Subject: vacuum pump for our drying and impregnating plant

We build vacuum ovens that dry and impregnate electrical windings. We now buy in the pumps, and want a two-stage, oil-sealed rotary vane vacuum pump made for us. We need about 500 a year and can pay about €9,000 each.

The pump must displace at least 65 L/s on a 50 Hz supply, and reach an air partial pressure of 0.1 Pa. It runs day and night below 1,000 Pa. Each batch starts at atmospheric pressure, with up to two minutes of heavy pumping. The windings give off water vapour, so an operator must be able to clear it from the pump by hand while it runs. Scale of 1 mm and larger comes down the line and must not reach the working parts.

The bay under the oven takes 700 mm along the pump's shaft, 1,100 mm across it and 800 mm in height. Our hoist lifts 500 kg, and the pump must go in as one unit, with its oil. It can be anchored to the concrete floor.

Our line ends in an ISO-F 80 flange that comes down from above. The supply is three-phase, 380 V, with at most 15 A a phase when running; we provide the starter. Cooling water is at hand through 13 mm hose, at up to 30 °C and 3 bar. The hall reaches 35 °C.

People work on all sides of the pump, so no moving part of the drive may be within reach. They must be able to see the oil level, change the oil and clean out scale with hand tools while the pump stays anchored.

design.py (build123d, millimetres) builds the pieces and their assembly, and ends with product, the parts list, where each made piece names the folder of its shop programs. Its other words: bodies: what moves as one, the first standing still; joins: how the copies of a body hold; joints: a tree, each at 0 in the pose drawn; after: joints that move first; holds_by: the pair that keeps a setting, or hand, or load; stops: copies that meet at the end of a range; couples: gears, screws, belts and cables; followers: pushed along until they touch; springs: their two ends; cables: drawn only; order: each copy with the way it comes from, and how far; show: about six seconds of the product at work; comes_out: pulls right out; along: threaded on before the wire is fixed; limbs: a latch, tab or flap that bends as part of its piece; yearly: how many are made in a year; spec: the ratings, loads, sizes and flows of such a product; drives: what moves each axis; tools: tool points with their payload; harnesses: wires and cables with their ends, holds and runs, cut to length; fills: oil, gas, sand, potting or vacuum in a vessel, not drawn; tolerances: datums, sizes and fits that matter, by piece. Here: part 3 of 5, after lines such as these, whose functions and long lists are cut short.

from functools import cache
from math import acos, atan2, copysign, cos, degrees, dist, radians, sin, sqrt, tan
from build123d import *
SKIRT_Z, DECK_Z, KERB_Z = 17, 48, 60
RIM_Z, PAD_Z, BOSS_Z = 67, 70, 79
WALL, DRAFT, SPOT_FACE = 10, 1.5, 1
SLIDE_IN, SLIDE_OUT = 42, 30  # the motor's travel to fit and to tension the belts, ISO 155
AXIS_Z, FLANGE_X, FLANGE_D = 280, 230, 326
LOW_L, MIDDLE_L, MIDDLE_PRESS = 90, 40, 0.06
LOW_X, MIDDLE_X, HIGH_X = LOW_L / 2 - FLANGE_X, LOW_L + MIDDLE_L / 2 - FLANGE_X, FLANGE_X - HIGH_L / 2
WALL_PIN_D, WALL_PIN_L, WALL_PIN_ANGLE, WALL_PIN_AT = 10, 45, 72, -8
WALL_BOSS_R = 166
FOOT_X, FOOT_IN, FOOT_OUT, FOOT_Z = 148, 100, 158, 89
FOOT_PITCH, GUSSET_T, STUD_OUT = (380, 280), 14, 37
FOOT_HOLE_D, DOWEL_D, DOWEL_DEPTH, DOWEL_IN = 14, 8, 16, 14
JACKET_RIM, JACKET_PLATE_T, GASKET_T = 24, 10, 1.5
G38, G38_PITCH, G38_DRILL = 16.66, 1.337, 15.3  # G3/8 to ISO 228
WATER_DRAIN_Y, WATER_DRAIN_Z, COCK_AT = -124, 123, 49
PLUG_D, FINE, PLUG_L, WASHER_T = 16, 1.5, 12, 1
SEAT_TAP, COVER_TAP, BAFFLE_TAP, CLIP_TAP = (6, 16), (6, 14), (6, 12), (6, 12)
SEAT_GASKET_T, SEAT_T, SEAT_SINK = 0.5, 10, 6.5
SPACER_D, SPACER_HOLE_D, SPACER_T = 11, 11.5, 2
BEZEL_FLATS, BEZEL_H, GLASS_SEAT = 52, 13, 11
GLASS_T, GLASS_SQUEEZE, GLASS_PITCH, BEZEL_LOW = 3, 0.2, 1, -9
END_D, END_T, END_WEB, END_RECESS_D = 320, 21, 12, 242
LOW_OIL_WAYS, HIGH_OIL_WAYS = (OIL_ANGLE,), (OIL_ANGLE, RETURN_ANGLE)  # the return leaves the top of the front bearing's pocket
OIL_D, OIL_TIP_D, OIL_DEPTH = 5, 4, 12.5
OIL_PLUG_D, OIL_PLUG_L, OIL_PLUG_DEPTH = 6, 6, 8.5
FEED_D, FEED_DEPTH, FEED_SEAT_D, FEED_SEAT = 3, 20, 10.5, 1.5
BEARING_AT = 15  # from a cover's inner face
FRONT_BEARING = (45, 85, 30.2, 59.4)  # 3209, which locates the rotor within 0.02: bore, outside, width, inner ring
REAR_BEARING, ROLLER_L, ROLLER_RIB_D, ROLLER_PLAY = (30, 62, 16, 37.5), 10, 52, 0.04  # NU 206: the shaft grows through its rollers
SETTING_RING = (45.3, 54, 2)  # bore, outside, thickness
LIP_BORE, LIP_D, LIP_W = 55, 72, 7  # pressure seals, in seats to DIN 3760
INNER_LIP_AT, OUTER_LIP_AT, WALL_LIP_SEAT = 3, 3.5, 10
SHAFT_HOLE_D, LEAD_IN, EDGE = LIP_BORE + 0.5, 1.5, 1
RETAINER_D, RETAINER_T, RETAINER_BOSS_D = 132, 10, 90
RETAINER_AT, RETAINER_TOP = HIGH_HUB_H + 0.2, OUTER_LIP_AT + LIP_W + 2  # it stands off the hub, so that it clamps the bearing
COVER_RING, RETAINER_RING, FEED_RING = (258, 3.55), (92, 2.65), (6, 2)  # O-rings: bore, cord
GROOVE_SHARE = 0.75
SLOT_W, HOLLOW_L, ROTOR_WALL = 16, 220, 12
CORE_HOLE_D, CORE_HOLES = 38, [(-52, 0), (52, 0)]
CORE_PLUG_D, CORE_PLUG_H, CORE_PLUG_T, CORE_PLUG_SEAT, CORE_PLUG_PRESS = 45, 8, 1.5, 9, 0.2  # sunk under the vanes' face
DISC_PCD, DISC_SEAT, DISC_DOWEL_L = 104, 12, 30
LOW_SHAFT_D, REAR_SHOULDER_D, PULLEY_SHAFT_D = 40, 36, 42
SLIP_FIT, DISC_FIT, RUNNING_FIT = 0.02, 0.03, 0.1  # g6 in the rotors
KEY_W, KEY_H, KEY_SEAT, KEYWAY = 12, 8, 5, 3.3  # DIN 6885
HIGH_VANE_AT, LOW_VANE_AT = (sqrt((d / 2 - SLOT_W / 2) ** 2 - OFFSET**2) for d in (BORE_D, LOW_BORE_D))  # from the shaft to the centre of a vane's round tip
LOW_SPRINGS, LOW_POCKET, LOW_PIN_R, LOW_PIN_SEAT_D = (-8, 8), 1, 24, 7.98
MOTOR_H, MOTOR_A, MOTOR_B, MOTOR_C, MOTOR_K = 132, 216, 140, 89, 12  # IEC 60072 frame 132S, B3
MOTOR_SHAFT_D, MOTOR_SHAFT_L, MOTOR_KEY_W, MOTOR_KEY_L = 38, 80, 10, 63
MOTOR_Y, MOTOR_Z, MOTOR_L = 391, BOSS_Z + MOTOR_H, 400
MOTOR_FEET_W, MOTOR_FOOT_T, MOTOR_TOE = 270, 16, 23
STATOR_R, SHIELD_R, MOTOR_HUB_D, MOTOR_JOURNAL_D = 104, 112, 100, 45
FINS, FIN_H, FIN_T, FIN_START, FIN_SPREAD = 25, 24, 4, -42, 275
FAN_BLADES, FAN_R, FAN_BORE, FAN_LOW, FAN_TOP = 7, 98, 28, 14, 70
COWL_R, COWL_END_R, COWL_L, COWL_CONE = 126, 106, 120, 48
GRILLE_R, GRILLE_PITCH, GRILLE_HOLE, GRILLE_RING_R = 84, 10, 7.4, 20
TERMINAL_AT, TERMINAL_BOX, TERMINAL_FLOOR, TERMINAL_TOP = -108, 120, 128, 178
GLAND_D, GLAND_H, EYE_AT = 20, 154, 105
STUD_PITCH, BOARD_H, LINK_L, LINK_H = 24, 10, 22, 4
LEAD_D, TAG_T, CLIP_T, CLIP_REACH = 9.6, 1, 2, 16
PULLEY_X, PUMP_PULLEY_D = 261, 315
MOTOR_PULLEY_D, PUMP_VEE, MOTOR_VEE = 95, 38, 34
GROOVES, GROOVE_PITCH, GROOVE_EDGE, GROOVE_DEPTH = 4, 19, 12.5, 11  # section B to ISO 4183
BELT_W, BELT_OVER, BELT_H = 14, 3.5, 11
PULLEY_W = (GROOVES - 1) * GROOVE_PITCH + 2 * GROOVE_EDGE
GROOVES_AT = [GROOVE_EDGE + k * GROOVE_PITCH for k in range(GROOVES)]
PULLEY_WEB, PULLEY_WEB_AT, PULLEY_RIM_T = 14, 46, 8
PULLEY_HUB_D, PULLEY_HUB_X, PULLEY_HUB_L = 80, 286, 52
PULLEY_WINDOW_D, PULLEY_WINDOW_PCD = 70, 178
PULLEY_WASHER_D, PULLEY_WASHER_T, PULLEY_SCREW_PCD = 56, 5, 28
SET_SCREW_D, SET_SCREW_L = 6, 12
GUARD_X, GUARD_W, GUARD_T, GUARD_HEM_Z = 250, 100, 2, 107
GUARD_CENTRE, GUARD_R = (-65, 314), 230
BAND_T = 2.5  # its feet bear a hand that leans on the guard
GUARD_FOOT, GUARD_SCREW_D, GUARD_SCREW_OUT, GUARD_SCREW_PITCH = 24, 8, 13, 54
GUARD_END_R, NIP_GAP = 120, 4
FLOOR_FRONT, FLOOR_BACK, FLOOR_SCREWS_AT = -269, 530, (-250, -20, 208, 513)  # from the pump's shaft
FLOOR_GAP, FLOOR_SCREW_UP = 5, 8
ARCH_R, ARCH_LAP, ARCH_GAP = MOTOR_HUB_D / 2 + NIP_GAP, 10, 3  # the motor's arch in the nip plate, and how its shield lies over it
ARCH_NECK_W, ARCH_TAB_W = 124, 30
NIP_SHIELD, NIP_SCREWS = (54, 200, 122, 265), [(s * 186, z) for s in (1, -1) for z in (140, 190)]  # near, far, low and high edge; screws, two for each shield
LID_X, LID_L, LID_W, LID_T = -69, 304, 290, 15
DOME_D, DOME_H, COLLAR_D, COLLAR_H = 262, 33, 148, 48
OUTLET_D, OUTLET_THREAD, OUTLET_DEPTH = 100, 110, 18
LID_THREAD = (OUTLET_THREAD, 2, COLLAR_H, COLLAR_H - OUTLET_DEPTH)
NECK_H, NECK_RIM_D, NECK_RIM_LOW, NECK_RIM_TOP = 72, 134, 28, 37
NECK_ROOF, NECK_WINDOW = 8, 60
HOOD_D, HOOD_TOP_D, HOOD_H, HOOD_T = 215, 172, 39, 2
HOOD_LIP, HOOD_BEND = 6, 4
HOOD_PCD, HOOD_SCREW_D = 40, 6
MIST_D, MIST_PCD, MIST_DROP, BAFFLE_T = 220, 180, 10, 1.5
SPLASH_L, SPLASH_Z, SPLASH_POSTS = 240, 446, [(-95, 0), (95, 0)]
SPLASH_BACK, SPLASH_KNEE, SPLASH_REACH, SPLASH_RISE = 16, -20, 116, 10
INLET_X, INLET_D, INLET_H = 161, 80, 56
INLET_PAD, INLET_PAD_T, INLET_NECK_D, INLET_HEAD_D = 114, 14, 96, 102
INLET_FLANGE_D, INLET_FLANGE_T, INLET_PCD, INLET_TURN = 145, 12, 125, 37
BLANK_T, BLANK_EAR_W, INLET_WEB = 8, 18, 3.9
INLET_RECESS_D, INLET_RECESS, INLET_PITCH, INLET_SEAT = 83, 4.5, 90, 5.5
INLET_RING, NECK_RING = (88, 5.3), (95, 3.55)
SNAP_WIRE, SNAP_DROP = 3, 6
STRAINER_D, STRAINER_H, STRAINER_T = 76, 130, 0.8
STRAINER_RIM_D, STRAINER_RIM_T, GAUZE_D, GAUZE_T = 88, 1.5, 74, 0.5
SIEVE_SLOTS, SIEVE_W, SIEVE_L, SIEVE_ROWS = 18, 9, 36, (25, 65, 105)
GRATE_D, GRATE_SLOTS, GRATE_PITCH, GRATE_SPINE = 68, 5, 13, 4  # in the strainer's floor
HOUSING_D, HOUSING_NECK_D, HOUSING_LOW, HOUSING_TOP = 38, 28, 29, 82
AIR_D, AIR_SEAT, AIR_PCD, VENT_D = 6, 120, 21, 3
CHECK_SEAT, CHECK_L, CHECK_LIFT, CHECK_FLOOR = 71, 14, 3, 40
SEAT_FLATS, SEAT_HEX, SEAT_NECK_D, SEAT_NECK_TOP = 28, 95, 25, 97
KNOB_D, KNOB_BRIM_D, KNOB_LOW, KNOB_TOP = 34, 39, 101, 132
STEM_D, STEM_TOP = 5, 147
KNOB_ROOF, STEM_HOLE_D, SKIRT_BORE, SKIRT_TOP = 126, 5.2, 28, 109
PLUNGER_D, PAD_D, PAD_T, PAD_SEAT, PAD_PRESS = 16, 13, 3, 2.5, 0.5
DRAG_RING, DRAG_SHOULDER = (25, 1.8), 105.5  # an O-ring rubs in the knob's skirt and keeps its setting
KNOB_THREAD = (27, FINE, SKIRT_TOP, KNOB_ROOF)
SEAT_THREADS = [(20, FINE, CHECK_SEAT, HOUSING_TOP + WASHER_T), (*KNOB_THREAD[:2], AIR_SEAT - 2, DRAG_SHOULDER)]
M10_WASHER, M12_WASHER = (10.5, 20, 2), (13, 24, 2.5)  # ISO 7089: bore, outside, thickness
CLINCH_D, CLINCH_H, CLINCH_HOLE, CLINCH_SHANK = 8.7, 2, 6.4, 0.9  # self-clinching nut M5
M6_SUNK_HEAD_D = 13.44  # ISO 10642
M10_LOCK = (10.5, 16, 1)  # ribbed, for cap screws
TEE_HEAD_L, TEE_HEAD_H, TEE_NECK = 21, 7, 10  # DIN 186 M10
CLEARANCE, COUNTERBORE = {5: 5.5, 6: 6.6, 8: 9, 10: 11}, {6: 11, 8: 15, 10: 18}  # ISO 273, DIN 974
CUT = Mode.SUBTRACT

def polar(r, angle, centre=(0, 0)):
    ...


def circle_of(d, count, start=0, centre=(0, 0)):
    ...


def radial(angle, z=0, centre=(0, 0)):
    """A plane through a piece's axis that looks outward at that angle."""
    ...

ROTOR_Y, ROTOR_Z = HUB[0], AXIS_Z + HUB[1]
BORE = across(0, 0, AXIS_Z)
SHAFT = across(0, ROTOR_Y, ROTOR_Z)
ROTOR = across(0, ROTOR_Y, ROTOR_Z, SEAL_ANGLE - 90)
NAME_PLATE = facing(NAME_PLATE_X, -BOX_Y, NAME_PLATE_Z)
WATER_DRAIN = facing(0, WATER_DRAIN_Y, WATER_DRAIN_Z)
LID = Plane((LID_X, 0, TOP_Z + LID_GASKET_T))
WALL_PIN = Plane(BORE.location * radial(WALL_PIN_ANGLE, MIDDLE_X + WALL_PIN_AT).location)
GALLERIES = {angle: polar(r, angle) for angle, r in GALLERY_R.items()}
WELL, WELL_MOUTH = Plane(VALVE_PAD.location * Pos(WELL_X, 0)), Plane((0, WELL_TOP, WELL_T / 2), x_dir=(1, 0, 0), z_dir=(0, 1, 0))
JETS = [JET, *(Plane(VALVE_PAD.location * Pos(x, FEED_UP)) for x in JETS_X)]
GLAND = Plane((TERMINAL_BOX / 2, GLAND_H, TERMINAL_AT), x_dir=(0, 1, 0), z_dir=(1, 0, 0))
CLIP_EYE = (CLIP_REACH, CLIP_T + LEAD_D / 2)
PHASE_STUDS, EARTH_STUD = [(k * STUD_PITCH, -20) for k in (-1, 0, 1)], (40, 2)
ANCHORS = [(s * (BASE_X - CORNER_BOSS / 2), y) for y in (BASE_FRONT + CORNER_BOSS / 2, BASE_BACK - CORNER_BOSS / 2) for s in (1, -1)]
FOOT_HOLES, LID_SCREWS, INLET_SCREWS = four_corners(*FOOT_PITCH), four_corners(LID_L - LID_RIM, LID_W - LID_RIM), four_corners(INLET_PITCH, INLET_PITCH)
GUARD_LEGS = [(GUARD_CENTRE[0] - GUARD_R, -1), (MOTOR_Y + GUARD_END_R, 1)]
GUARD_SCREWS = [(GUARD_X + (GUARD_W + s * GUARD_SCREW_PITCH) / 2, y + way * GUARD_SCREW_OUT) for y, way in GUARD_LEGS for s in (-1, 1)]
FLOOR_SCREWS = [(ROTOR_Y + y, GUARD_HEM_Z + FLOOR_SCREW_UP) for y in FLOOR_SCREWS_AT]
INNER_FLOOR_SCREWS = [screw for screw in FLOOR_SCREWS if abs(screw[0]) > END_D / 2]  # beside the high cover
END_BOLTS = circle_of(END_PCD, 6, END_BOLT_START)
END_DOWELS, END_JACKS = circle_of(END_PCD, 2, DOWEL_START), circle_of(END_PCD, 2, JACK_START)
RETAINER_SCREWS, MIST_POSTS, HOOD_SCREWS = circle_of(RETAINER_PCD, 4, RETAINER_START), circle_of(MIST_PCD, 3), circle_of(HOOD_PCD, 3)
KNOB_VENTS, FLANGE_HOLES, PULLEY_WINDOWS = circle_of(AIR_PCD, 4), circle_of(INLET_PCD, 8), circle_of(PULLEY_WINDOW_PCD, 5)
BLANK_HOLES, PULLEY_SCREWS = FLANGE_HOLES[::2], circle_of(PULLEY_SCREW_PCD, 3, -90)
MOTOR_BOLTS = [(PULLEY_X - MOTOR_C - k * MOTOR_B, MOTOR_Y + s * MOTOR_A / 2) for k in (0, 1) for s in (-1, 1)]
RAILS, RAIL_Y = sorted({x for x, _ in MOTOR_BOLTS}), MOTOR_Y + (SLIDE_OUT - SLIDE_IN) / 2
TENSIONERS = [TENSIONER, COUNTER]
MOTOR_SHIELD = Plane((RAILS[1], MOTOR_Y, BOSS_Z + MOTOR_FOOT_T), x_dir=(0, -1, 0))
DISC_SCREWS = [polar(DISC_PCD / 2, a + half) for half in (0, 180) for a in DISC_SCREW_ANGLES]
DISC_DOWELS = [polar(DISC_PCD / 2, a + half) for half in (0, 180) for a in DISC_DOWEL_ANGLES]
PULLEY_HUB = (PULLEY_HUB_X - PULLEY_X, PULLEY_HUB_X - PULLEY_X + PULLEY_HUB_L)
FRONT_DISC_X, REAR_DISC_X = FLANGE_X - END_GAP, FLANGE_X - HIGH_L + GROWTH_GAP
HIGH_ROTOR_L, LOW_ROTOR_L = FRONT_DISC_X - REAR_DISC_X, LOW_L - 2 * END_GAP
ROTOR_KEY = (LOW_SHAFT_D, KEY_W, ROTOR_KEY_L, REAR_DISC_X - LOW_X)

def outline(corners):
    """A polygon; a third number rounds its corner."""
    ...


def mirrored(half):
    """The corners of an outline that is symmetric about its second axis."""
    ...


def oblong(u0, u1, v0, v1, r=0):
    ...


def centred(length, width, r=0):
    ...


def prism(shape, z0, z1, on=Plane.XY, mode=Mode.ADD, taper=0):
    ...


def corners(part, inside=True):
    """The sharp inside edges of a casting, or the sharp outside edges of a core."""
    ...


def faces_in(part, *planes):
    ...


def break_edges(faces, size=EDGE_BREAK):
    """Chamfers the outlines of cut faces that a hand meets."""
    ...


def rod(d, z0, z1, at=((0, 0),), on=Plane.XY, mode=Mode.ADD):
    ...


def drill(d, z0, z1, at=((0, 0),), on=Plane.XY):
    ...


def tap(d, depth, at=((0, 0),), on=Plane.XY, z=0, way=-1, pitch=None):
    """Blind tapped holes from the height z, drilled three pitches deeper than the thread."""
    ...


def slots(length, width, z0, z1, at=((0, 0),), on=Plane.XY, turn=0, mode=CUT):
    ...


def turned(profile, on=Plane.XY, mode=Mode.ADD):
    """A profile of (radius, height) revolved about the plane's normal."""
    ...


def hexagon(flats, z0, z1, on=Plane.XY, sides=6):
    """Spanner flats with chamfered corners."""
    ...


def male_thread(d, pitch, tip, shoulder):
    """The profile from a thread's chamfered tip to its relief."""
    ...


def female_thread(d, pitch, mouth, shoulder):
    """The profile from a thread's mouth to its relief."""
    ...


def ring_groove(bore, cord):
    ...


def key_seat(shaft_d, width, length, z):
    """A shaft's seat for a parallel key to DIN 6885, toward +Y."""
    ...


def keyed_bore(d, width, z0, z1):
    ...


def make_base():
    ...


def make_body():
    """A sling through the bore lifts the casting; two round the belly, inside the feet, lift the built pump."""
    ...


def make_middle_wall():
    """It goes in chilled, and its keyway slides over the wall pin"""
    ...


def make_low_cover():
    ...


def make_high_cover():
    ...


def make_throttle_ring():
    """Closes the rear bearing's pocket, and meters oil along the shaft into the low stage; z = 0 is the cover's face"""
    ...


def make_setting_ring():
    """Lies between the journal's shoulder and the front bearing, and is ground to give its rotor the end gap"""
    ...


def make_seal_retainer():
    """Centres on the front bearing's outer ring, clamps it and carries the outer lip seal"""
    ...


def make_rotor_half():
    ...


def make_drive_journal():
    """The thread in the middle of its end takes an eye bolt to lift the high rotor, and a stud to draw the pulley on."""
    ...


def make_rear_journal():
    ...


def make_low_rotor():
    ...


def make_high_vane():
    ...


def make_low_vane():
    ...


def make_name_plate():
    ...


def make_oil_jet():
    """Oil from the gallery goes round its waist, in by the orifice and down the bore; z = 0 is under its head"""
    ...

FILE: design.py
def make_ballast_seat():
    """The relief of the knob's thread is the drag ring's groove."""
    lower, upper = (male_thread(*thread) for thread in SEAT_THREADS)
    collar = KNOB_THREAD[0] / 2
    neck = [(SEAT_NECK_D / 2, SEAT_HEX), (SEAT_NECK_D / 2, SEAT_NECK_TOP), (collar, SEAT_NECK_TOP)]
    with BuildPart() as seat:
        turned([(0, CHECK_SEAT), *lower, *neck, (collar, DRAG_SHOULDER), *reversed(upper), (5.5, upper[0][1]), (4.5, AIR_SEAT), (0, AIR_SEAT)])
        hexagon(SEAT_FLATS, HOUSING_TOP + WASHER_T, SEAT_HEX)
        drill(AIR_D, CHECK_SEAT, AIR_SEAT)
    return seat.part


def make_ballast_knob():
    """Its barrel is knurled."""
    r, brim, skirt, hole = KNOB_D / 2, KNOB_BRIM_D / 2, SKIRT_BORE / 2, STEM_HOLE_D / 2
    with BuildPart() as knob:
        outside = [(r, KNOB_LOW, 1), (r, KNOB_TOP - 4), (brim, KNOB_TOP - 3), (brim, KNOB_TOP - 1), (r - 3, KNOB_TOP), (hole, KNOB_TOP)]
        inside = [(hole, KNOB_ROOF), *reversed(female_thread(*KNOB_THREAD)), (skirt, SKIRT_TOP), (skirt, KNOB_LOW + EDGE), (skirt + EDGE / 2, KNOB_LOW)]
        turned(outside + inside)
        drill(VENT_D, KNOB_ROOF, KNOB_TOP, KNOB_VENTS)
    return knob.part


def make_ballast_plunger():
    r, stem, floor = PLUNGER_D / 2, STEM_D / 2, AIR_SEAT + PAD_SEAT
    with BuildPart() as plunger:
        turned([(0, floor), (PAD_D / 2, floor), (PAD_D / 2, AIR_SEAT), (r, AIR_SEAT), (r, KNOB_ROOF), (stem, KNOB_ROOF), (stem, STEM_TOP - 0.5), (stem - 0.5, STEM_TOP), (0, STEM_TOP)])
    return plunger.part


def make_ballast_seal():
    with BuildPart() as seal:
        rod(PAD_D + PAD_PRESS, 0, PAD_T)
    return seal.part


# Lid and exhaust


def lid_casting():
    dome, collar, ceiling = DOME_D / 2, COLLAR_D / 2, DOME_H - 9
    with BuildPart() as lid:
        prism(centred(LID_L, LID_W, 3), 0, LID_T, taper=2)
        fillet(lid.edges().group_by(Axis.Z)[-1], 1.5)
        turned([(0, LID_T - 1), (dome + 6, LID_T - 1), (dome + 6, LID_T), (dome + 0.5, LID_T, 3), (dome - 0.5, DOME_H, 5), (collar + 0.5, DOME_H, 3), (collar, COLLAR_H, 2), (0, COLLAR_H)])
        turned([(0, 0), (dome - 11, 0), (dome - 12, ceiling, 6), (0, ceiling)], mode=CUT)
        for post in MIST_POSTS:
            turned([(0, -MIST_DROP), (8, -MIST_DROP), (10, ceiling, 3), (14, ceiling), (14, ceiling + 1), (0, ceiling + 1)], Plane((*post, 0)))
    return lid.part


def make_lid():
    step = COLLAR_H - OUTLET_DEPTH
    with BuildPart() as lid:
        add(lid_casting())
        turned([(0, COLLAR_H), *female_thread(*LID_THREAD), (OUTLET_D / 2, step), (OUTLET_D / 2, 0), (0, 0)], mode=CUT)
        tap(*BAFFLE_TAP, MIST_POSTS, z=-MIST_DROP, way=1)
        drill(CLEARANCE[8], 0, LID_T, LID_SCREWS)
    return lid.part


def make_mist_baffle():
    with BuildPart() as baffle:
        rod(MIST_D, 0, BAFFLE_T)
        drill(CLEARANCE[6], 0, BAFFLE_T, MIST_POSTS)
    return baffle.part


def make_splash_baffle():
    """Roofs the throat over the valves, and drains onto the cylinder"""
    tip = polar(SPLASH_REACH, 180 - SPLASH_RISE, (SPLASH_KNEE, 0))
    under = [(SPLASH_BACK, 0), (SPLASH_KNEE, 0, 2 * BAFFLE_T), tip]
    over = [polar(BAFFLE_T, 90 - SPLASH_RISE, tip), (SPLASH_KNEE + BAFFLE_T * tan(radians(SPLASH_RISE / 2)), BAFFLE_T, BAFFLE_T), (SPLASH_BACK, BAFFLE_T)]
    with BuildPart() as baffle:
        prism(outline(under + over), -SPLASH_L / 2, SPLASH_L / 2, Plane.YZ)
        drill(CLEARANCE[6], 0, BAFFLE_T, SPLASH_POSTS)
    return baffle.part


def neck_core():
    """The outlet, and its four windows under the hood"""
    roof = NECK_H - NECK_ROOF
    with BuildPart() as core:
        turned([(0, -10), (OUTLET_D / 2, -10), (OUTLET_D / 2, roof, 3), (0, roof)])
        for plane in (Plane.XZ, Plane.YZ):
            prism(oblong(-NECK_WINDOW / 2, NECK_WINDOW / 2, NECK_RIM_TOP + 2, roof, 6), -NECK_RIM_D / 2 - 5, NECK_RIM_D / 2 + 5, plane)
    return core.part


def make_exhaust_neck():
    r, rim = OUTLET_THREAD / 2, NECK_RIM_D / 2
    with BuildPart() as neck:
        turned([(0, 0), (r - 1.5, 0), (r, 1.5), (r, NECK_RIM_LOW), (rim, NECK_RIM_LOW, 1), (rim, NECK_RIM_TOP, 1), (r + 2, NECK_RIM_TOP), (r + 2, NECK_H, 1), (0, NECK_H)])
        add(neck_core(), mode=CUT)
        drill(HOOD_SCREW_D, NECK_H - NECK_ROOF, NECK_H, HOOD_SCREWS)
    return neck.part


def hood_line():
    """The hood's inside as radius and height: crown, cone and an upright lip."""
    r, rim = HOOD_D / 2 - HOOD_T, HOOD_T - HOOD_H
    with BuildLine() as inside:
        FilletPolyline((0, 0), ((HOOD_TOP_D - HOOD_T) / 2, 0), (r, rim + HOOD_LIP), (r, rim), radius=HOOD_BEND)
    return inside.wire()


def make_exhaust_hood():
    """z = 0 is the underside of its crown."""
    with BuildPart() as hood:
        with BuildSketch(Plane.XZ):
            with BuildLine():
                add(hood_line())
                offset(amount=HOOD_T, side=Side.LEFT)
            make_face()
        revolve(axis=Axis.Z)
        drill(CLEARANCE[6], 0, HOOD_T, HOOD_SCREWS)
    return hood.part


# Inlet


def snap_bed(face):
    """A bed of the snap ring's own radius under the sealing face, so that the wire bears on no edge"""
    with Locations((0, 0, face - SNAP_DROP)):
        Torus(INLET_HEAD_D / 2, SNAP_WIRE / 2, mode=CUT)


def make_inlet_neck():
    neck, head, low = INLET_NECK_D / 2, INLET_HEAD_D / 2, INLET_H - INLET_FLANGE_T
    with BuildPart() as inlet:
        prism(centred(INLET_PAD, INLET_PAD, 3), 0, INLET_PAD_T, taper=DRAFT)
        turned([(0, INLET_PAD_T), (neck, INLET_PAD_T), (neck, low), (head, low), (head, INLET_H - 0.5), (head - 0.5, INLET_H), (0, INLET_H)])
        snap_bed(INLET_H)
        drill(INLET_D, 0, INLET_H)
        drill(INLET_RECESS_D, INLET_H - INLET_RECESS, INLET_H)
        ring_groove(*NECK_RING)
        drill(CLEARANCE[8], 0, INLET_PAD_T, INLET_SCREWS)
        drill(COUNTERBORE[8], INLET_SEAT, INLET_PAD_T, INLET_SCREWS)
    return inlet.part


def make_inlet_flange():
    """The loose ring pulls on a snap ring in the neck; z = 0 is the sealing face."""
    bore, seat = INLET_HEAD_D / 2 + 0.1, (INLET_HEAD_D + SNAP_WIRE) / 2
    with BuildPart() as flange:
        turned([(bore, -INLET_FLANGE_T), (INLET_FLANGE_D / 2, -INLET_FLANGE_T, 1), (INLET_FLANGE_D / 2, 0, 1), (seat + EDGE / 2, 0), (seat, -SNAP_DROP), (bore, -SNAP_DROP)])
        snap_bed(0)
        drill(CLEARANCE[8], -INLET_FLANGE_T, 0, FLANGE_HOLES)
    return flange.part


def make_inlet_blank():
    with BuildPart() as blank:
        with BuildSketch():
            Circle(INLET_HEAD_D / 2)
            for turn in (0, 90):
                SlotOverall(INLET_PCD + BLANK_EAR_W, BLANK_EAR_W, rotation=turn)
            with Locations(*BLANK_HOLES):
                Circle(CLEARANCE[8] / 2, mode=CUT)
        extrude(amount=BLANK_T)
        drill(INLET_RECESS_D, 0, INLET_RECESS)
    return blank.part


def make_strainer_shell():
    """The cage that carries the gauze"""
    with BuildPart() as shell:
        add(make_ring(STRAINER_D - 2 * STRAINER_T, STRAINER_D, STRAINER_H))
        with Locations(*[(0, 0, z) for z in SIEVE_ROWS]):
            with PolarLocations(STRAINER_D / 2, SIEVE_SLOTS, 180 / SIEVE_SLOTS):
                Box(4, SIEVE_W, SIEVE_L, mode=CUT)
    return shell.part


def make_strainer_gauze():
    """A cup of woven wire, drawn without its meshes"""
    with BuildPart() as gauze:
        rod(GAUZE_D, 0, STRAINER_H)
        drill(GAUZE_D - 2 * GAUZE_T, GAUZE_T, STRAINER_H)
    return gauze.part


def make_strainer_rim():
    return make_ring(STRAINER_D - 4, STRAINER_RIM_D, STRAINER_RIM_T)


def make_strainer_floor():
    with BuildPart() as floor:
        rod(STRAINER_D, 0, STRAINER_T)
        with BuildSketch():
            with GridLocations(0, GRATE_PITCH, 1, GRATE_SLOTS):
                Rectangle(STRAINER_D, SIEVE_W)
            Circle(GRATE_D / 2, mode=Mode.INTERSECT)
            Rectangle(GRATE_SPINE, STRAINER_D, mode=CUT)
        extrude(amount=STRAINER_T, mode=CUT)
    return floor.part


# Drive and guard


def grooved_rim(datum_d, angle, over=BELT_OVER):
    """A pulley's outside as (radius, z), from one face to the other."""
    top, root, lean = datum_d / 2 + over, datum_d / 2 - GROOVE_DEPTH, tan(radians(angle / 2))
    wide, narrow = BELT_W / 2 + over * lean, BELT_W / 2 - GROOVE_DEPTH * lean
    return [(top, 0), *(p for z in GROOVES_AT for p in ((top, z - wide), (root, z - narrow), (root, z + narrow), (top, z + wide))), (top, PULLEY_W)]


def pulley_wheel(rim_profile):
    """The pump pulley's hub and pierced web, inside a rim of that profile."""
    rim, hub, window = PUMP_PULLEY_D / 2 - GROOVE_DEPTH - PULLEY_RIM_T, PULLEY_HUB_D / 2, PULLEY_WINDOW_D / 2
    (hub0, hub1), web0, web1 = PULLEY_HUB, PULLEY_WEB_AT - PULLEY_WEB / 2, PULLEY_WEB_AT + PULLEY_WEB / 2
    outer_side = [(rim, PULLEY_W), (rim - 2, web1, 6), (hub + 1, web1, 6), (hub, hub1), (0, hub1)]
    pump_side = [(0, hub0), (hub, hub0), (hub + 1, web0, 6), (rim - 2, web0, 6), (rim, 0)]
    with BuildPart() as wheel:
        turned(rim_profile + outer_side + pump_side)
        for centre in PULLEY_WINDOWS:
            turned([(0, web0), (window + 0.3, web0), (window, PULLEY_WEB_AT), (window + 0.3, web1), (0, web1)], Plane((*centre, 0)), CUT)
    return wheel.part


def make_pump_pulley():
    with BuildPart() as pulley:
        add(pulley_wheel(grooved_rim(PUMP_PULLEY_D, PUMP_VEE)))
        keyed_bore(PULLEY_SHAFT_D, KEY_W, *PULLEY_HUB)
    return pulley.part


def make_motor_pulley():
    with BuildPart() as pulley:
        turned(grooved_rim(MOTOR_PULLEY_D, MOTOR_VEE) + [(0, PULLEY_W), (0, 0)])
        keyed_bore(MOTOR_SHAFT_D, MOTOR_KEY_W, 0, PULLEY_W)
        drill(SET_SCREW_D, 0, MOTOR_PULLEY_D, on=radial(90, GROOVES_AT[1]))
    return pulley.part

def make_pulley_washer():
    """Clamps pulley, sleeve, bearing and setting ring; its screws are sunk to clear the guard"""
    r, head = CLEARANCE[6] / 2, M6_SUNK_HEAD_D / 2
    with BuildPart() as washer:
        rod(PULLEY_WASHER_D, 0, PULLEY_WASHER_T)
        for screw in PULLEY_SCREWS:
            turned([(0, 0), (r, 0), (r, PULLEY_WASHER_T + r - head), (head, PULLEY_WASHER_T), (0, PULLEY_WASHER_T)], Plane((*screw, 0)), CUT)
    return washer.part


def tangent_angles(big, small, difference):
    """Where the upper and the lower common tangent touch two circles whose radii differ so."""
    line, spread = degrees(atan2(small[1] - big[1], small[0] - big[0])), degrees(acos(difference / dist(big, small)))
    return line + spread, line - spread


def make_belt():
    big, small, r_big, r_small = (0, 0), (MOTOR_Y - ROTOR_Y, MOTOR_Z - ROTOR_Z), PUMP_PULLEY_D / 2, MOTOR_PULLEY_D / 2
    upper, lower = tangent_angles(big, small, r_big - r_small)
    flank = [(out, BELT_W / 2 + out * tan(radians(PUMP_VEE / 2))) for out in (BELT_OVER - BELT_H, BELT_OVER)]
    with BuildPart() as belt:
        with BuildLine():
            CenterArc(big, r_big, upper, 360 + lower - upper)
            Line(polar(r_big, lower), polar(r_small, lower, small))
            CenterArc(small, r_small, lower, upper - lower)
            Line(polar(r_small, upper, small), polar(r_big, upper))
        with BuildSketch(Plane((*polar(r_big, upper), 0), x_dir=(*polar(1, upper), 0), z_dir=(*polar(1, upper + 90), 0))):
            add(outline(flank + [(u, -v) for u, v in reversed(flank)]))
        sweep()
    return belt.part


def guard_outline(inset, low):
    """The guard seen along the shafts, down to the height low."""
    end, r_big, r_small = (MOTOR_Y, MOTOR_Z), GUARD_R - inset, GUARD_END_R - inset
    upper, _ = tangent_angles(GUARD_CENTRE, end, r_big - r_small)
    front, back = polar(r_big, 180, GUARD_CENTRE), polar(r_small, 0, end)
    with BuildSketch() as sketch:
        with BuildLine():
            CenterArc(end, r_small, 0, upper)
            Line(polar(r_small, upper, end), polar(r_big, upper, GUARD_CENTRE))
            CenterArc(GUARD_CENTRE, r_big, upper, 180 - upper)
            Polyline(front, (front[0], low), (back[0], low), back)
        make_face()
    return sketch.sketch


def rolled_band():
    knee = PAD_Z + 10
    with BuildPart() as band:
        with BuildSketch(Plane.YZ):
            add(guard_outline(0, knee))
            add(guard_outline(BAND_T, knee), mode=CUT)
            for y, way in GUARD_LEGS:
                toe, heel = y + way * GUARD_FOOT, y - way * BAND_T
                add(outline([(y, knee), (y, PAD_Z + BAND_T, BAND_T), (toe, PAD_Z + BAND_T), (toe, PAD_Z), (heel, PAD_Z, 2 * BAND_T), (heel, knee)]))
        extrude(amount=GUARD_W)
        drill(CLEARANCE[8], PAD_Z, PAD_Z + BAND_T, [(x - GUARD_X, y) for x, y in GUARD_SCREWS])
    return band.part


def make_guard_band():
    with BuildPart() as band:
        add(rolled_band())
        toes = [Plane.ZX.offset(y + way * GUARD_FOOT) for y, way in GUARD_LEGS]
        break_edges(faces_in(band.part, Plane.YZ, Plane.YZ.offset(GUARD_W), *toes))
    return band.part


def guard_blank():
    with BuildPart() as blank:
        prism(guard_outline(BAND_T, GUARD_HEM_Z), 0, GUARD_T)
        drill(CLEARANCE[5], 0, GUARD_T, FLOOR_SCREWS)
    return blank.part


def make_guard_plate():
    with BuildPart() as plate:
        add(guard_blank())
        break_edges(faces_in(plate.part, Plane.XY, Plane.XY.offset(GUARD_T)))
    return plate.part


def make_nip_plate():
    """Shuts the guard's inner side round the high cover and as far as the motor, which can slide in its arch"""
    cover = END_D + 2 * NIP_GAP
    with BuildPart() as plate:
        add(guard_blank())
        slots(AXIS_Z + cover, cover, 0, GUARD_T, [(0, AXIS_Z / 2)], turn=90)
        prism(oblong(MOTOR_Y - SLIDE_IN - ARCH_R, MOTOR_Y + SLIDE_OUT + ARCH_R, 0, MOTOR_Z + ARCH_R, ARCH_R), 0, GUARD_T, mode=CUT)
        fillet(corners(plate.part, inside=False).filter_by(Axis.Z).sort_by(Axis.X)[1:-1], 3)
        drill(CLINCH_HOLE, 0, GUARD_T, NIP_SCREWS)
    return plate.part


def make_nip_shield():
    """One on each side shuts the arch under the high cover; both come off before the guard is lifted"""
    with BuildPart() as shield:
        with BuildSketch() as blank:
            add(oblong(*NIP_SHIELD))
            with Locations((0, AXIS_Z)):
                Circle(END_D / 2 + NIP_GAP, mode=CUT)
            fillet(blank.vertices(), 1.5)
        extrude(amount=GUARD_T)
        drill(CLEARANCE[5], 0, GUARD_T, NIP_SCREWS[:2])
    return shield.part


def make_motor_shield():
    """Stands on the motor's feet and slides with them, so that it covers the nip plate's arch wherever the motor is set"""
    bolts_x, _, foot_z = MOTOR_SHIELD.origin
    face, low, axis = GUARD_X - ARCH_GAP - bolts_x, NIP_SHIELD[2] - foot_z, MOTOR_Z - foot_z
    neck, wing, tab = ARCH_NECK_W / 2, ARCH_R + SLIDE_IN + SLIDE_OUT + ARCH_LAP, ARCH_TAB_W / 2
    inner, outer, bend = MOTOR_A / 2 - tab, MOTOR_A / 2 + tab, face - 2 * BAND_T
    fork = [(inner, MOTOR_TOE + NIP_GAP, 3), (inner, -tab, 5), (outer, -tab, 5), (outer, bend - ARCH_LAP, 5), (neck, bend - ARCH_LAP, 3), (neck, bend)]
    upright = [(neck, 2 * BAND_T), (neck, low, 3), (wing, low, 5), (wing, axis + ARCH_R + ARCH_LAP, ARCH_R)]
    with BuildPart() as shield:
        prism(outline(mirrored(fork)), 0, BAND_T)
        revolve(shield.faces().sort_by(Axis.Y)[-1], Axis((0, bend, 2 * BAND_T), (1, 0, 0)), 90)
        prism(outline(mirrored(upright)), -face, BAND_T - face, Plane.XZ)
        drill(MOTOR_HUB_D + NIP_GAP, -face, BAND_T - face, [(0, axis)], Plane.XZ)
        drill(CLEARANCE[10], 0, BAND_T, [(s * MOTOR_A / 2, 0) for s in (-1, 1)])
    return shield.part


def floor_channel():
    """A channel that shuts the whole guard from below"""
    half, high = GUARD_W / 2 - GUARD_T, ROTOR_Z - PUMP_PULLEY_D / 2 - BELT_OVER - FLOOR_GAP - GUARD_HEM_Z
    section = mirrored([(half, high, 2 * GUARD_T), (half, 0), (half - GUARD_T, 0), (half - GUARD_T, high - GUARD_T, GUARD_T)])
    with BuildPart() as floor:
        prism(outline(section), FLOOR_FRONT, FLOOR_BACK, Plane.YZ)
        drill(CLINCH_HOLE, 0, half, [(x, FLOOR_SCREW_UP) for x in FLOOR_SCREWS_AT], Plane.XZ)
        drill(CLINCH_HOLE, -half, 0, [(y - ROTOR_Y, FLOOR_SCREW_UP) for y, _ in INNER_FLOOR_SCREWS], Plane.XZ)
    return floor.part


def make_guard_floor():
    with BuildPart() as floor:
        add(floor_channel())
        break_edges(faces_in(floor.part, Plane.XY))
    return floor.part


# Bought units. The motor's origin is its shaft's shoulder, with Y up.


def make_motor_case():
    back, box = COWL_L - MOTOR_L, Plane((0, 0, TERMINAL_AT), x_dir=(1, 0, 0), z_dir=(0, 1, 0))
    toe, instep = MOTOR_FEET_W / 2, MOTOR_FOOT_T - MOTOR_H
    with BuildPart() as case:
        drive_shield = [(0, -3), (MOTOR_HUB_D / 2 - 4, -3, 3), (MOTOR_HUB_D / 2, -20), (SHIELD_R, -26, 6), (SHIELD_R, -46), (STATOR_R, -46)]
        fan_shield = [(STATOR_R, back + 4), (SHIELD_R, back + 4), (SHIELD_R, back - 30, 12), (0, back - 36)]
        turned(drive_shield + fan_shield)
        with BuildSketch(Plane.XY.offset(back + 4)):
            with PolarLocations(SHIELD_R, FINS, FIN_START, FIN_SPREAD):
                Rectangle(FIN_H, FIN_T)
        extrude(amount=-back - 50)
        with BuildSketch(Plane.XY.offset(back)):
            with PolarLocations(COWL_R - 10, 4, 45):
                Rectangle(24, 16)
            Circle(COWL_R - 1, mode=Mode.INTERSECT)
        extrude(amount=-18)
        for s in (-1, 1):
            foot = outline([(s * 72, -MOTOR_H), (s * toe, -MOTOR_H), (s * toe, instep, 3), (s * 88, instep, 4), (s * 74, -68), (s * 52, -84)])
            prism(foot, MOTOR_TOE - MOTOR_C, -MOTOR_C - MOTOR_B - MOTOR_TOE)
        drill(MOTOR_K, -MOTOR_H, instep, [(x - PULLEY_X, y - MOTOR_Y) for x, y in MOTOR_BOLTS], Plane.ZX)
        prism(centred(TERMINAL_BOX, TERMINAL_BOX, 10), 80, TERMINAL_TOP, box)
        prism(centred(TERMINAL_BOX - 12, TERMINAL_BOX - 12, 6), TERMINAL_FLOOR, TERMINAL_TOP, box, CUT)
        drill(GLAND_D, -8, 0, on=GLAND)
        earth = [(EARTH_STUD[1], -EARTH_STUD[0])]
        rod(12, TERMINAL_FLOOR, TERMINAL_FLOOR + BOARD_H, earth, box)
        tap(5, 11, earth, box, TERMINAL_FLOOR + BOARD_H)
        rod(26, 100, 130, [(0, EYE_AT)], box)
        with Locations(Pos(0, 147, TERMINAL_AT - EYE_AT)):
            Torus(17, 4.5)  # lifting eye
        drill(MOTOR_JOURNAL_D + 2 * RUNNING_FIT, back - 40, 0)
    return case.part


def make_motor_shaft():
    with BuildPart() as shaft:
        rod(FAN_BORE, FAN_LOW - MOTOR_L, FAN_TOP - MOTOR_L)
        rod(MOTOR_JOURNAL_D, FAN_TOP - MOTOR_L, 0)
        rod(MOTOR_SHAFT_D, 0, MOTOR_SHAFT_L)
        chamfer(shaft.edges().sort_by(Axis.Z)[-1], EDGE)
        key_seat(MOTOR_SHAFT_D, MOTOR_KEY_W, MOTOR_KEY_L, MOTOR_SHAFT_L / 2)
    return shaft.part


def make_motor_fan():
    blade = outline([(24, FAN_LOW + 4), (FAN_R - 10, FAN_LOW + 4, 8), (FAN_R - 1, FAN_TOP - 30), (FAN_R - 1, FAN_TOP - 2), (24, FAN_TOP - 2)])
    with BuildPart() as fan:
        turned([(FAN_BORE / 2, FAN_LOW), (26, FAN_LOW, 4), (30, FAN_TOP - 12), (FAN_R, FAN_TOP - 4), (FAN_R, FAN_TOP), (FAN_BORE / 2, FAN_TOP)])
        for k in range(FAN_BLADES):
            prism(blade, -1.5, 1.5, Plane.XZ.rotated((0, 0, k * 360 / FAN_BLADES)))
    return fan.part


def make_motor_cowl():
    cells = [(i * GRILLE_PITCH, j * GRILLE_PITCH) for i in range(-9, 10) for j in range(-9, 10)]
    with BuildPart() as cowl:
        turned([(0, 0), (COWL_END_R, 0, 5), (COWL_R, COWL_CONE, 40), (COWL_R, COWL_L), (COWL_R - 1, COWL_L), (COWL_R - 1, COWL_CONE + 0.2, 39), (COWL_END_R - 0.7, 1, 4), (0, 1)])
        with BuildSketch():
            with Locations(*[cell for cell in cells if (r := dist(cell, (0, 0))) < GRILLE_R and abs(r - GRILLE_RING_R) > GRILLE_PITCH / 2]):
                Rectangle(GRILLE_HOLE, GRILLE_HOLE)
        extrude(amount=1, mode=CUT)
    return cowl.part


def make_motor_box_lid():
    with BuildPart() as lid:
        prism(centred(TERMINAL_BOX, TERMINAL_BOX, 10), 0, 10)
        fillet(lid.edges().group_by(Axis.Z)[-1], 4)
        prism(centred(TERMINAL_BOX - 12, TERMINAL_BOX - 12, 6), 0, 6, mode=CUT)
        rod(9, 8, 13, circle_of(138, 4, 45))
    return lid.part


def make_motor_board():
    with BuildPart() as board:
        prism(oblong(-STUD_PITCH - 14, STUD_PITCH + 14, -52, -10, 4), 0, BOARD_H)
    return board.part


def make_motor_link():
    """Two terminal studs, bridged for delta"""
    with BuildPart() as link:
        slots(LINK_L + 11, 11, 0, LINK_H, [(0, -LINK_L / 2)], turn=90, mode=Mode.ADD)
        rod(5, 0, LINK_H + 9, [(0, 0), (0, -LINK_L)])
        hexagon(8, LINK_H - 1, LINK_H + 4, Plane((0, -LINK_L, 0)))
    return link.part


def make_gland():
    with BuildPart() as gland:
        turned([(0, -8), (GLAND_D / 2, -8), (GLAND_D / 2, 9), (11, 9), (11, 26, 4), (0, 26)])
        hexagon(24, 0, 5)
        hexagon(24, 8, 19)
        drill(LEAD_D, -8, 26)
    return gland.part


def make_lead_clip():
    with BuildPart() as clip:
        prism(oblong(-7, 7, -7, CLIP_REACH), 0, CLIP_T)
        rod(LEAD_D + 2 * CLIP_T, -7, 7, [CLIP_EYE], Plane.YZ)
        drill(LEAD_D, -7, 7, [CLIP_EYE], Plane.YZ)
        drill(6.4, 0, CLIP_T)
    return clip.part


def make_cock_body():
    with BuildPart() as cock:
        turned([(0, -11), (G38 / 2, -11), (G38 / 2, 14), (7, 14), (7, 38), (11, 44, 6), (11, 54, 6), (7, 60), (5, 76), (0, 76)])
        hexagon(22, 12, 23)
        rod(18, -11, 12, on=radial(90, COCK_AT))
        drill(12, -12, 13, on=radial(90, COCK_AT))
        drill(6, -11, 76)
    return cock.part


def make_cock_plug():
    with BuildPart() as plug:
        turned([(0, -18), (3, -18), (3, -13), (7, -13), (7, -11), (5.98, -11), (5.98, 12), (7, 12), (7, 14), (3.5, 15), (3.5, 18), (0, 18)])
        hexagon(9, -17, -12.5)
        prism(outline([(-4, 16), (4, 16), (9, 28, 5), (-9, 28, 5)]), -2, 2, Plane.XZ)
        drill(6, -7, 7, on=Plane.YZ)
    return plug.part


# Standard parts


def make_ring(bore, d, height):
    with BuildPart() as ring:
        with BuildSketch():
            Circle(d / 2)
            Circle(bore / 2, mode=CUT)
        extrude(amount=height)
    return ring.part


def shank(d, length):
    turned([(0, -length), (d / 2 - 0.6, -length), (d / 2, 0.6 - length), (d / 2, 0), (0, 0)])


def key_socket(flats, z0, z1):
    prism(outline(circle_of(flats / cos(radians(30)), 6)), z0, z1, mode=CUT)


def make_hex_screw(d, length):
    flats, height = {6: (10, 4), 8: (13, 5.3), 10: (16, 6.4), 12: (18, 7.5)}[d]
    with BuildPart() as screw:
        shank(d, length)
        hexagon(flats, 0, height)
    return screw.part


def make_cap_screw(d, length):
    head, socket = {5: (8.5, 4), 6: (10, 5), 8: (13, 6), 10: (16, 8)}[d]
    with BuildPart() as screw:
        shank(d, length)
        turned([(0, 0), (head / 2, 0), (head / 2, 0.9 * d), (head / 2 - 0.1 * d, d), (0, d)])
        key_socket(socket, 0.45 * d, d)
    return screw.part


def make_button_screw(d, length):
    head, height, socket = {5: (9.5, 2.75, 3), 6: (10.5, 3.3, 4), 8: (14, 4.4, 5)}[d]
    with BuildPart() as screw:
        shank(d, length)
        turned([(0, 0), (head / 2, 0), (head / 2, 0.15 * height), (0.4 * head, 0.7 * height, d / 2), (0.22 * head + 0.2, height), (0, height)])
        key_socket(socket, 0.4 * height, height)
    return screw.part


def make_sunk_screw(length):
    """M6; its length takes in the head."""
    with BuildPart() as screw:
        shank(6, length)
        turned([(0, 0), (M6_SUNK_HEAD_D / 2, 0), (0, -M6_SUNK_HEAD_D / 2)])
        key_socket(4, -2.6, 0)
    return screw.part


def make_tee_bolt(d, length):
    """Its square neck stands in the rail's slot, so that one spanner from above frees the motor"""
    with BuildPart() as bolt:
        shank(d, length)
        prism(centred(d, d), -TEE_NECK, 0)
        prism(centred(TEE_HEAD_L, d), 0, TEE_HEAD_H)
    return bolt.part


def make_set_screw(d, length):
    with BuildPart() as screw:
        shank(d, length)
        key_socket(d / 2, -0.39 * length, 0)
    return screw.part


def make_stud(d, length):
    with BuildPart() as stud:
        shank(d, length)
    return stud.part


def make_nut(d, thin=False):
    flats, height = {5: (8, 4.7), 8: (13, 6.8), 10: (16, 8.4), 12: (18, 10.8)}[d]
    height = d / 2 if thin else height
    with BuildPart() as nut:
        hexagon(flats, 0, height)
        drill(d, 0, height)
    return nut.part


def make_motor_nut():
    """M10, with a nylon insert."""
    with BuildPart() as nut:
        add(make_nut(10))
        turned([(5, 8.4), (7.5, 8.4), (6.4, 11.4), (5, 11.4)])
    return nut.part


def make_clinch_nut():
    with BuildPart() as nut:
        rod(CLINCH_D, 0, CLINCH_H)
        rod(CLINCH_HOLE, -CLINCH_SHANK, 0)
        drill(5, -CLINCH_SHANK, CLINCH_H)
    return nut.part


def make_dowel(d, length):
    with BuildPart() as dowel:
        rod(d, 0, length)
        chamfer(dowel.edges().filter_by(GeomType.CIRCLE), d / 10)
    return dowel.part


def make_core_plug():
    r, floor = (CORE_PLUG_D + CORE_PLUG_PRESS) / 2, CORE_PLUG_T
    with BuildPart() as plug:
        turned([(0, 0), (r, 0, floor + 0.5), (r, CORE_PLUG_H), (r - floor, CORE_PLUG_H), (r - floor, floor, 0.5), (0, floor)])
    return plug.part


def make_key(width, length, square_end=False):
    with BuildPart() as key:
        slots(length, width, 0, KEY_H, mode=Mode.ADD)
        if square_end:
            prism(oblong(0, length / 2, -width / 2, width / 2), 0, KEY_H)
    return key.part


def make_o_ring(bore, cord):
    with BuildPart() as ring:
        Torus((bore + cord) / 2, cord / 2)
    return ring.part


def make_snap_ring():
    with BuildPart() as ring:
        Torus(INLET_HEAD_D / 2, SNAP_WIRE / 2)
        prism(oblong(0, INLET_HEAD_D, -2, 2), -SNAP_WIRE, SNAP_WIRE, mode=CUT)
    return ring.part


def make_centring_ring():
    lip, rim, web = (INLET_RECESS_D - 0.3) / 2, INLET_RING[0] / 2, INLET_WEB / 2
    with BuildPart() as ring:
        turned([(INLET_D / 2, -web - 2), (lip, -web - 2), (lip, -web), (rim, -web), (rim, web), (lip, web), (lip, web + 2), (INLET_D / 2, web + 2)])
    return ring.part


def make_lip_seal():
    r, lip = LIP_D / 2, LIP_BORE / 2
    with BuildPart() as seal:
        turned([(r, 0), (r, LIP_W), (r - 2, LIP_W), (r - 2, 2), (lip + 3, 2), (lip + 3, LIP_W - 1), (lip + 1, LIP_W - 1), (lip, LIP_W - 2), (lip, LIP_W - 2.5), (lip + 1, 0)])
    return seal.part


def make_inner_ring(bore, d, width, split_d):
    return make_ring(bore, split_d, width)


def make_outer_ring(bore, d, width, split_d):
    return make_ring(split_d + 0.4, d, width)


def make_roller_ring(bore, d, width, track_d):
    """An outer ring with its rollers, which are drawn as a ring"""
    rib, track, low, high = ROLLER_RIB_D / 2, (track_d + ROLLER_PLAY) / 2, (width - ROLLER_L) / 2, (width + ROLLER_L) / 2
    with BuildPart() as ring:
        turned([(rib, 0), (d / 2, 0), (d / 2, width), (rib, width), (rib, high), (track, high), (track, low), (rib, low)])
    return ring.part


# Places

FLIP = Rot(0, 180, 0)


def at(plane, z=0, point=(0, 0)):
    return plane.location * Pos(*point, z)


def pattern(piece, planes, z, points=((0, 0),), turn=Location()):
    """Copies of a piece at the height z over one plane or several."""
    return [at(plane, z, p) * turn * piece for plane in (planes if isinstance(planes, list) else [planes]) for p in points]


def point(plane, x=0, y=0, z=0):
    return list(plane.from_local_coords((x, y, z)))


def in_groove(ring):
    return GROOVE_SHARE * ring[1] / 2


def key_place(place, shaft_d, z):
    return place * at(radial(90, z), shaft_d / 2 - KEY_SEAT)


FRONT_DISC, REAR_DISC = ROTOR.offset(FRONT_DISC_X), Plane(at(ROTOR, REAR_DISC_X) * FLIP)
HIGH_SIDES = [Plane(at(ROTOR, REAR_DISC_X + HIGH_ROTOR_L / 2) * Rot(0, 0, a)) for a in (0, 180)]
LOW_SIDES = [Plane(at(ROTOR, LOW_X) * Rot(0, 0, a)) for a in (0, 180)]
LOW_SEATS = [side.offset(z) for side in LOW_SIDES for z in LOW_SPRINGS]
FLAP_Z = SEAT_GASKET_T + SEAT_T
LEAF_Z = FLAP_Z + SPACER_T
PANE_Z = GLASS_SEAT - WASHER_T - GLASS_T
NECK = LID.offset(COLLAR_H - OUTLET_DEPTH)
COCK = Plane(point(WATER_DRAIN, z=COCK_AT))
TENSION_REACH, COUNTER_REACH = (abs(post.origin.Y - MOTOR_Y) - MOTOR_FEET_W / 2 for post in TENSIONERS)
MOTOR_SEATS = [Plane((x, y, BOSS_Z + MOTOR_FOOT_T + (BAND_T if x == RAILS[1] else 0))) for x, y in MOTOR_BOLTS]
FLOOR_SEATS = [Plane((GUARD_X + (1 + s) * GUARD_W / 2, *screw), z_dir=(s, 0, 0)) for s, screws in ((1, FLOOR_SCREWS), (-1, INNER_FLOOR_SCREWS)) for screw in screws]
CORE_SEATS = [Plane(at(side, z) * Plane.XZ.location) for side in HIGH_SIDES for z, _ in CORE_HOLES]
SCREENS = Plane(at(WELL) * at(WELL_MOUTH))
PLATE_TOP = GASKET_T + JACKET_PLATE_T
OIL_WAYS = [(s, angle) for s, angles in ((-1, LOW_OIL_WAYS), (1, HIGH_OIL_WAYS)) for angle in angles]
OUTWARD, INWARD = Rot(0, 90, 0), Rot(0, -90, 0)

if __name__ == "__main__":
    assembly = Compound(children=[
        make_base(),  # Base-1
        make_body(),  # Body-1
        *pattern(make_stud(12, 55), Plane.XY, PAD_Z + STUD_OUT, FOOT_HOLES),  # Foot stud
        *pattern(make_ring(*M12_WASHER), Plane.XY, FOOT_Z, FOOT_HOLES),  # Foot washer
        *pattern(make_nut(12), Plane.XY, FOOT_Z + M12_WASHER[2], FOOT_HOLES),  # Foot nut
        Pos(*ANCHORS[0], SKIRT_Z - M12_WASHER[2]) * FLIP * make_hex_screw(12, 80),  # Corner bolt-1
        *pattern(make_ring(*M12_WASHER), [Plane.XY.offset(z) for z in (SKIRT_Z - M12_WASHER[2], BOSS_Z)], 0, ANCHORS[:1]),  # Corner washer
        Pos(*ANCHORS[0], BOSS_Z + M12_WASHER[2]) * make_nut(12, thin=True),  # Corner nut-1
        at(NAME_PLATE) * make_name_plate(),  # Name plate-1
        at(BORE, MIDDLE_X) * make_middle_wall(),  # Middle wall-1
        at(WALL_PIN, WALL_BOSS_R - WALL_PIN_L) * make_dowel(WALL_PIN_D, WALL_PIN_L),  # Wall pin-1
        *pattern(make_ring(8.2, 12, WASHER_T), JETS, 0),  # Jet washer
        *pattern(make_oil_jet(), JETS, WASHER_T),  # Oil jet

        at(BORE, -FLANGE_X) * make_low_cover(),  # Low cover-1
        at(BORE, FLANGE_X) * make_high_cover(),  # High cover-1
        *pattern(make_o_ring(*COVER_RING), [BORE.offset(s * (FLANGE_X + in_groove(COVER_RING))) for s in (-1, 1)], 0),  # Cover O-ring
        *[at(BORE, s * (FLANGE_X - FEED_SEAT / 2), GALLERIES[angle]) * make_o_ring(*FEED_RING) for s, angle in OIL_WAYS],  # Feed O-ring
        *[at(BORE) * at(radial(angle, s * (FLANGE_X + OIL_DEPTH)), END_D / 2 - 0.5) * make_set_screw(OIL_PLUG_D, OIL_PLUG_L) for s, angle in OIL_WAYS],  # Feed plug
        *pattern(make_hex_screw(10, 40), BORE, SPOT_FACE - FLANGE_X - END_T, END_BOLTS, FLIP),  # Cover bolt
        *pattern(make_hex_screw(10, 40), BORE, FLANGE_X + END_T - SPOT_FACE, END_BOLTS),  # Cover bolt
        *pattern(make_dowel(DOWEL_D, 40), BORE, DOWEL_IN - FLANGE_X, END_DOWELS, FLIP),  # Cover dowel
        *pattern(make_dowel(DOWEL_D, 40), BORE, FLANGE_X - DOWEL_IN, END_DOWELS),  # Cover dowel
        at(SHAFT, -FLANGE_X) * FLIP * make_throttle_ring(),  # Throttle ring-1
        at(SHAFT, -FLANGE_X - BEARING_AT) * FLIP * make_roller_ring(*REAR_BEARING),  # Rear bearing outer-1
        at(SHAFT, -FLANGE_X - BEARING_AT) * FLIP * make_inner_ring(*REAR_BEARING),  # Rear bearing inner-1
        at(SHAFT, FLANGE_X + BEARING_AT - SETTING_RING[2]) * make_setting_ring(),  # Setting ring-1
        at(SHAFT, FLANGE_X + BEARING_AT) * make_outer_ring(*FRONT_BEARING),  # Front bearing outer-1
        at(SHAFT, FLANGE_X + BEARING_AT) * make_inner_ring(*FRONT_BEARING),  # Front bearing inner-1
        at(SHAFT, FLANGE_X + INNER_LIP_AT) * make_lip_seal(),  # Lip seal-1
        at(SHAFT, FLANGE_X + RETAINER_AT + OUTER_LIP_AT + LIP_W) * FLIP * make_lip_seal(),  # Lip seal-2
        at(SHAFT, LOW_L + WALL_LIP_SEAT - FLANGE_X) * FLIP * make_lip_seal(),  # Lip seal-3
        at(SHAFT, FLANGE_X + RETAINER_AT) * make_seal_retainer(),  # Seal retainer-1
        at(SHAFT, FLANGE_X + RETAINER_AT + in_groove(RETAINER_RING)) * make_o_ring(*RETAINER_RING),  # Retainer O-ring-1
        *pattern(make_cap_screw(8, 25), SHAFT, FLANGE_X + RETAINER_AT + RETAINER_T, RETAINER_SCREWS),  # Retainer screw

        *pattern(make_rotor_half(), HIGH_SIDES, 0),  # Rotor half
        *pattern(make_core_plug(), CORE_SEATS, -SLOT_W / 2 - CORE_PLUG_SEAT),  # Core plug
        at(FRONT_DISC) * make_drive_journal(),  # Drive journal-1
        at(REAR_DISC) * make_rear_journal(),  # Rear journal-1
        *pattern(make_ring(*M10_LOCK), [FRONT_DISC, REAR_DISC], -DISC_SEAT, DISC_SCREWS),  # Rotor lock washer
        *pattern(make_cap_screw(10, 25), [FRONT_DISC, REAR_DISC], M10_LOCK[2] - DISC_SEAT, DISC_SCREWS),  # Rotor screw
        *pattern(make_dowel(DOWEL_D, DISC_DOWEL_L), [FRONT_DISC, REAR_DISC], -DISC_DOWEL_L - EDGE, DISC_DOWELS),  # Rotor dowel
        at(LOW_SIDES[0]) * make_low_rotor(),  # Low rotor-1
        key_place(at(ROTOR), LOW_SHAFT_D, LOW_X) * make_key(*ROTOR_KEY[1:3]),  # Rotor key-1
        *pattern(make_high_vane(), HIGH_SIDES, 0, [(HIGH_VANE_AT, 0)]),  # High vane
        *pattern(make_low_vane(), LOW_SIDES, 0, [(LOW_VANE_AT, 0)]),  # Low vane
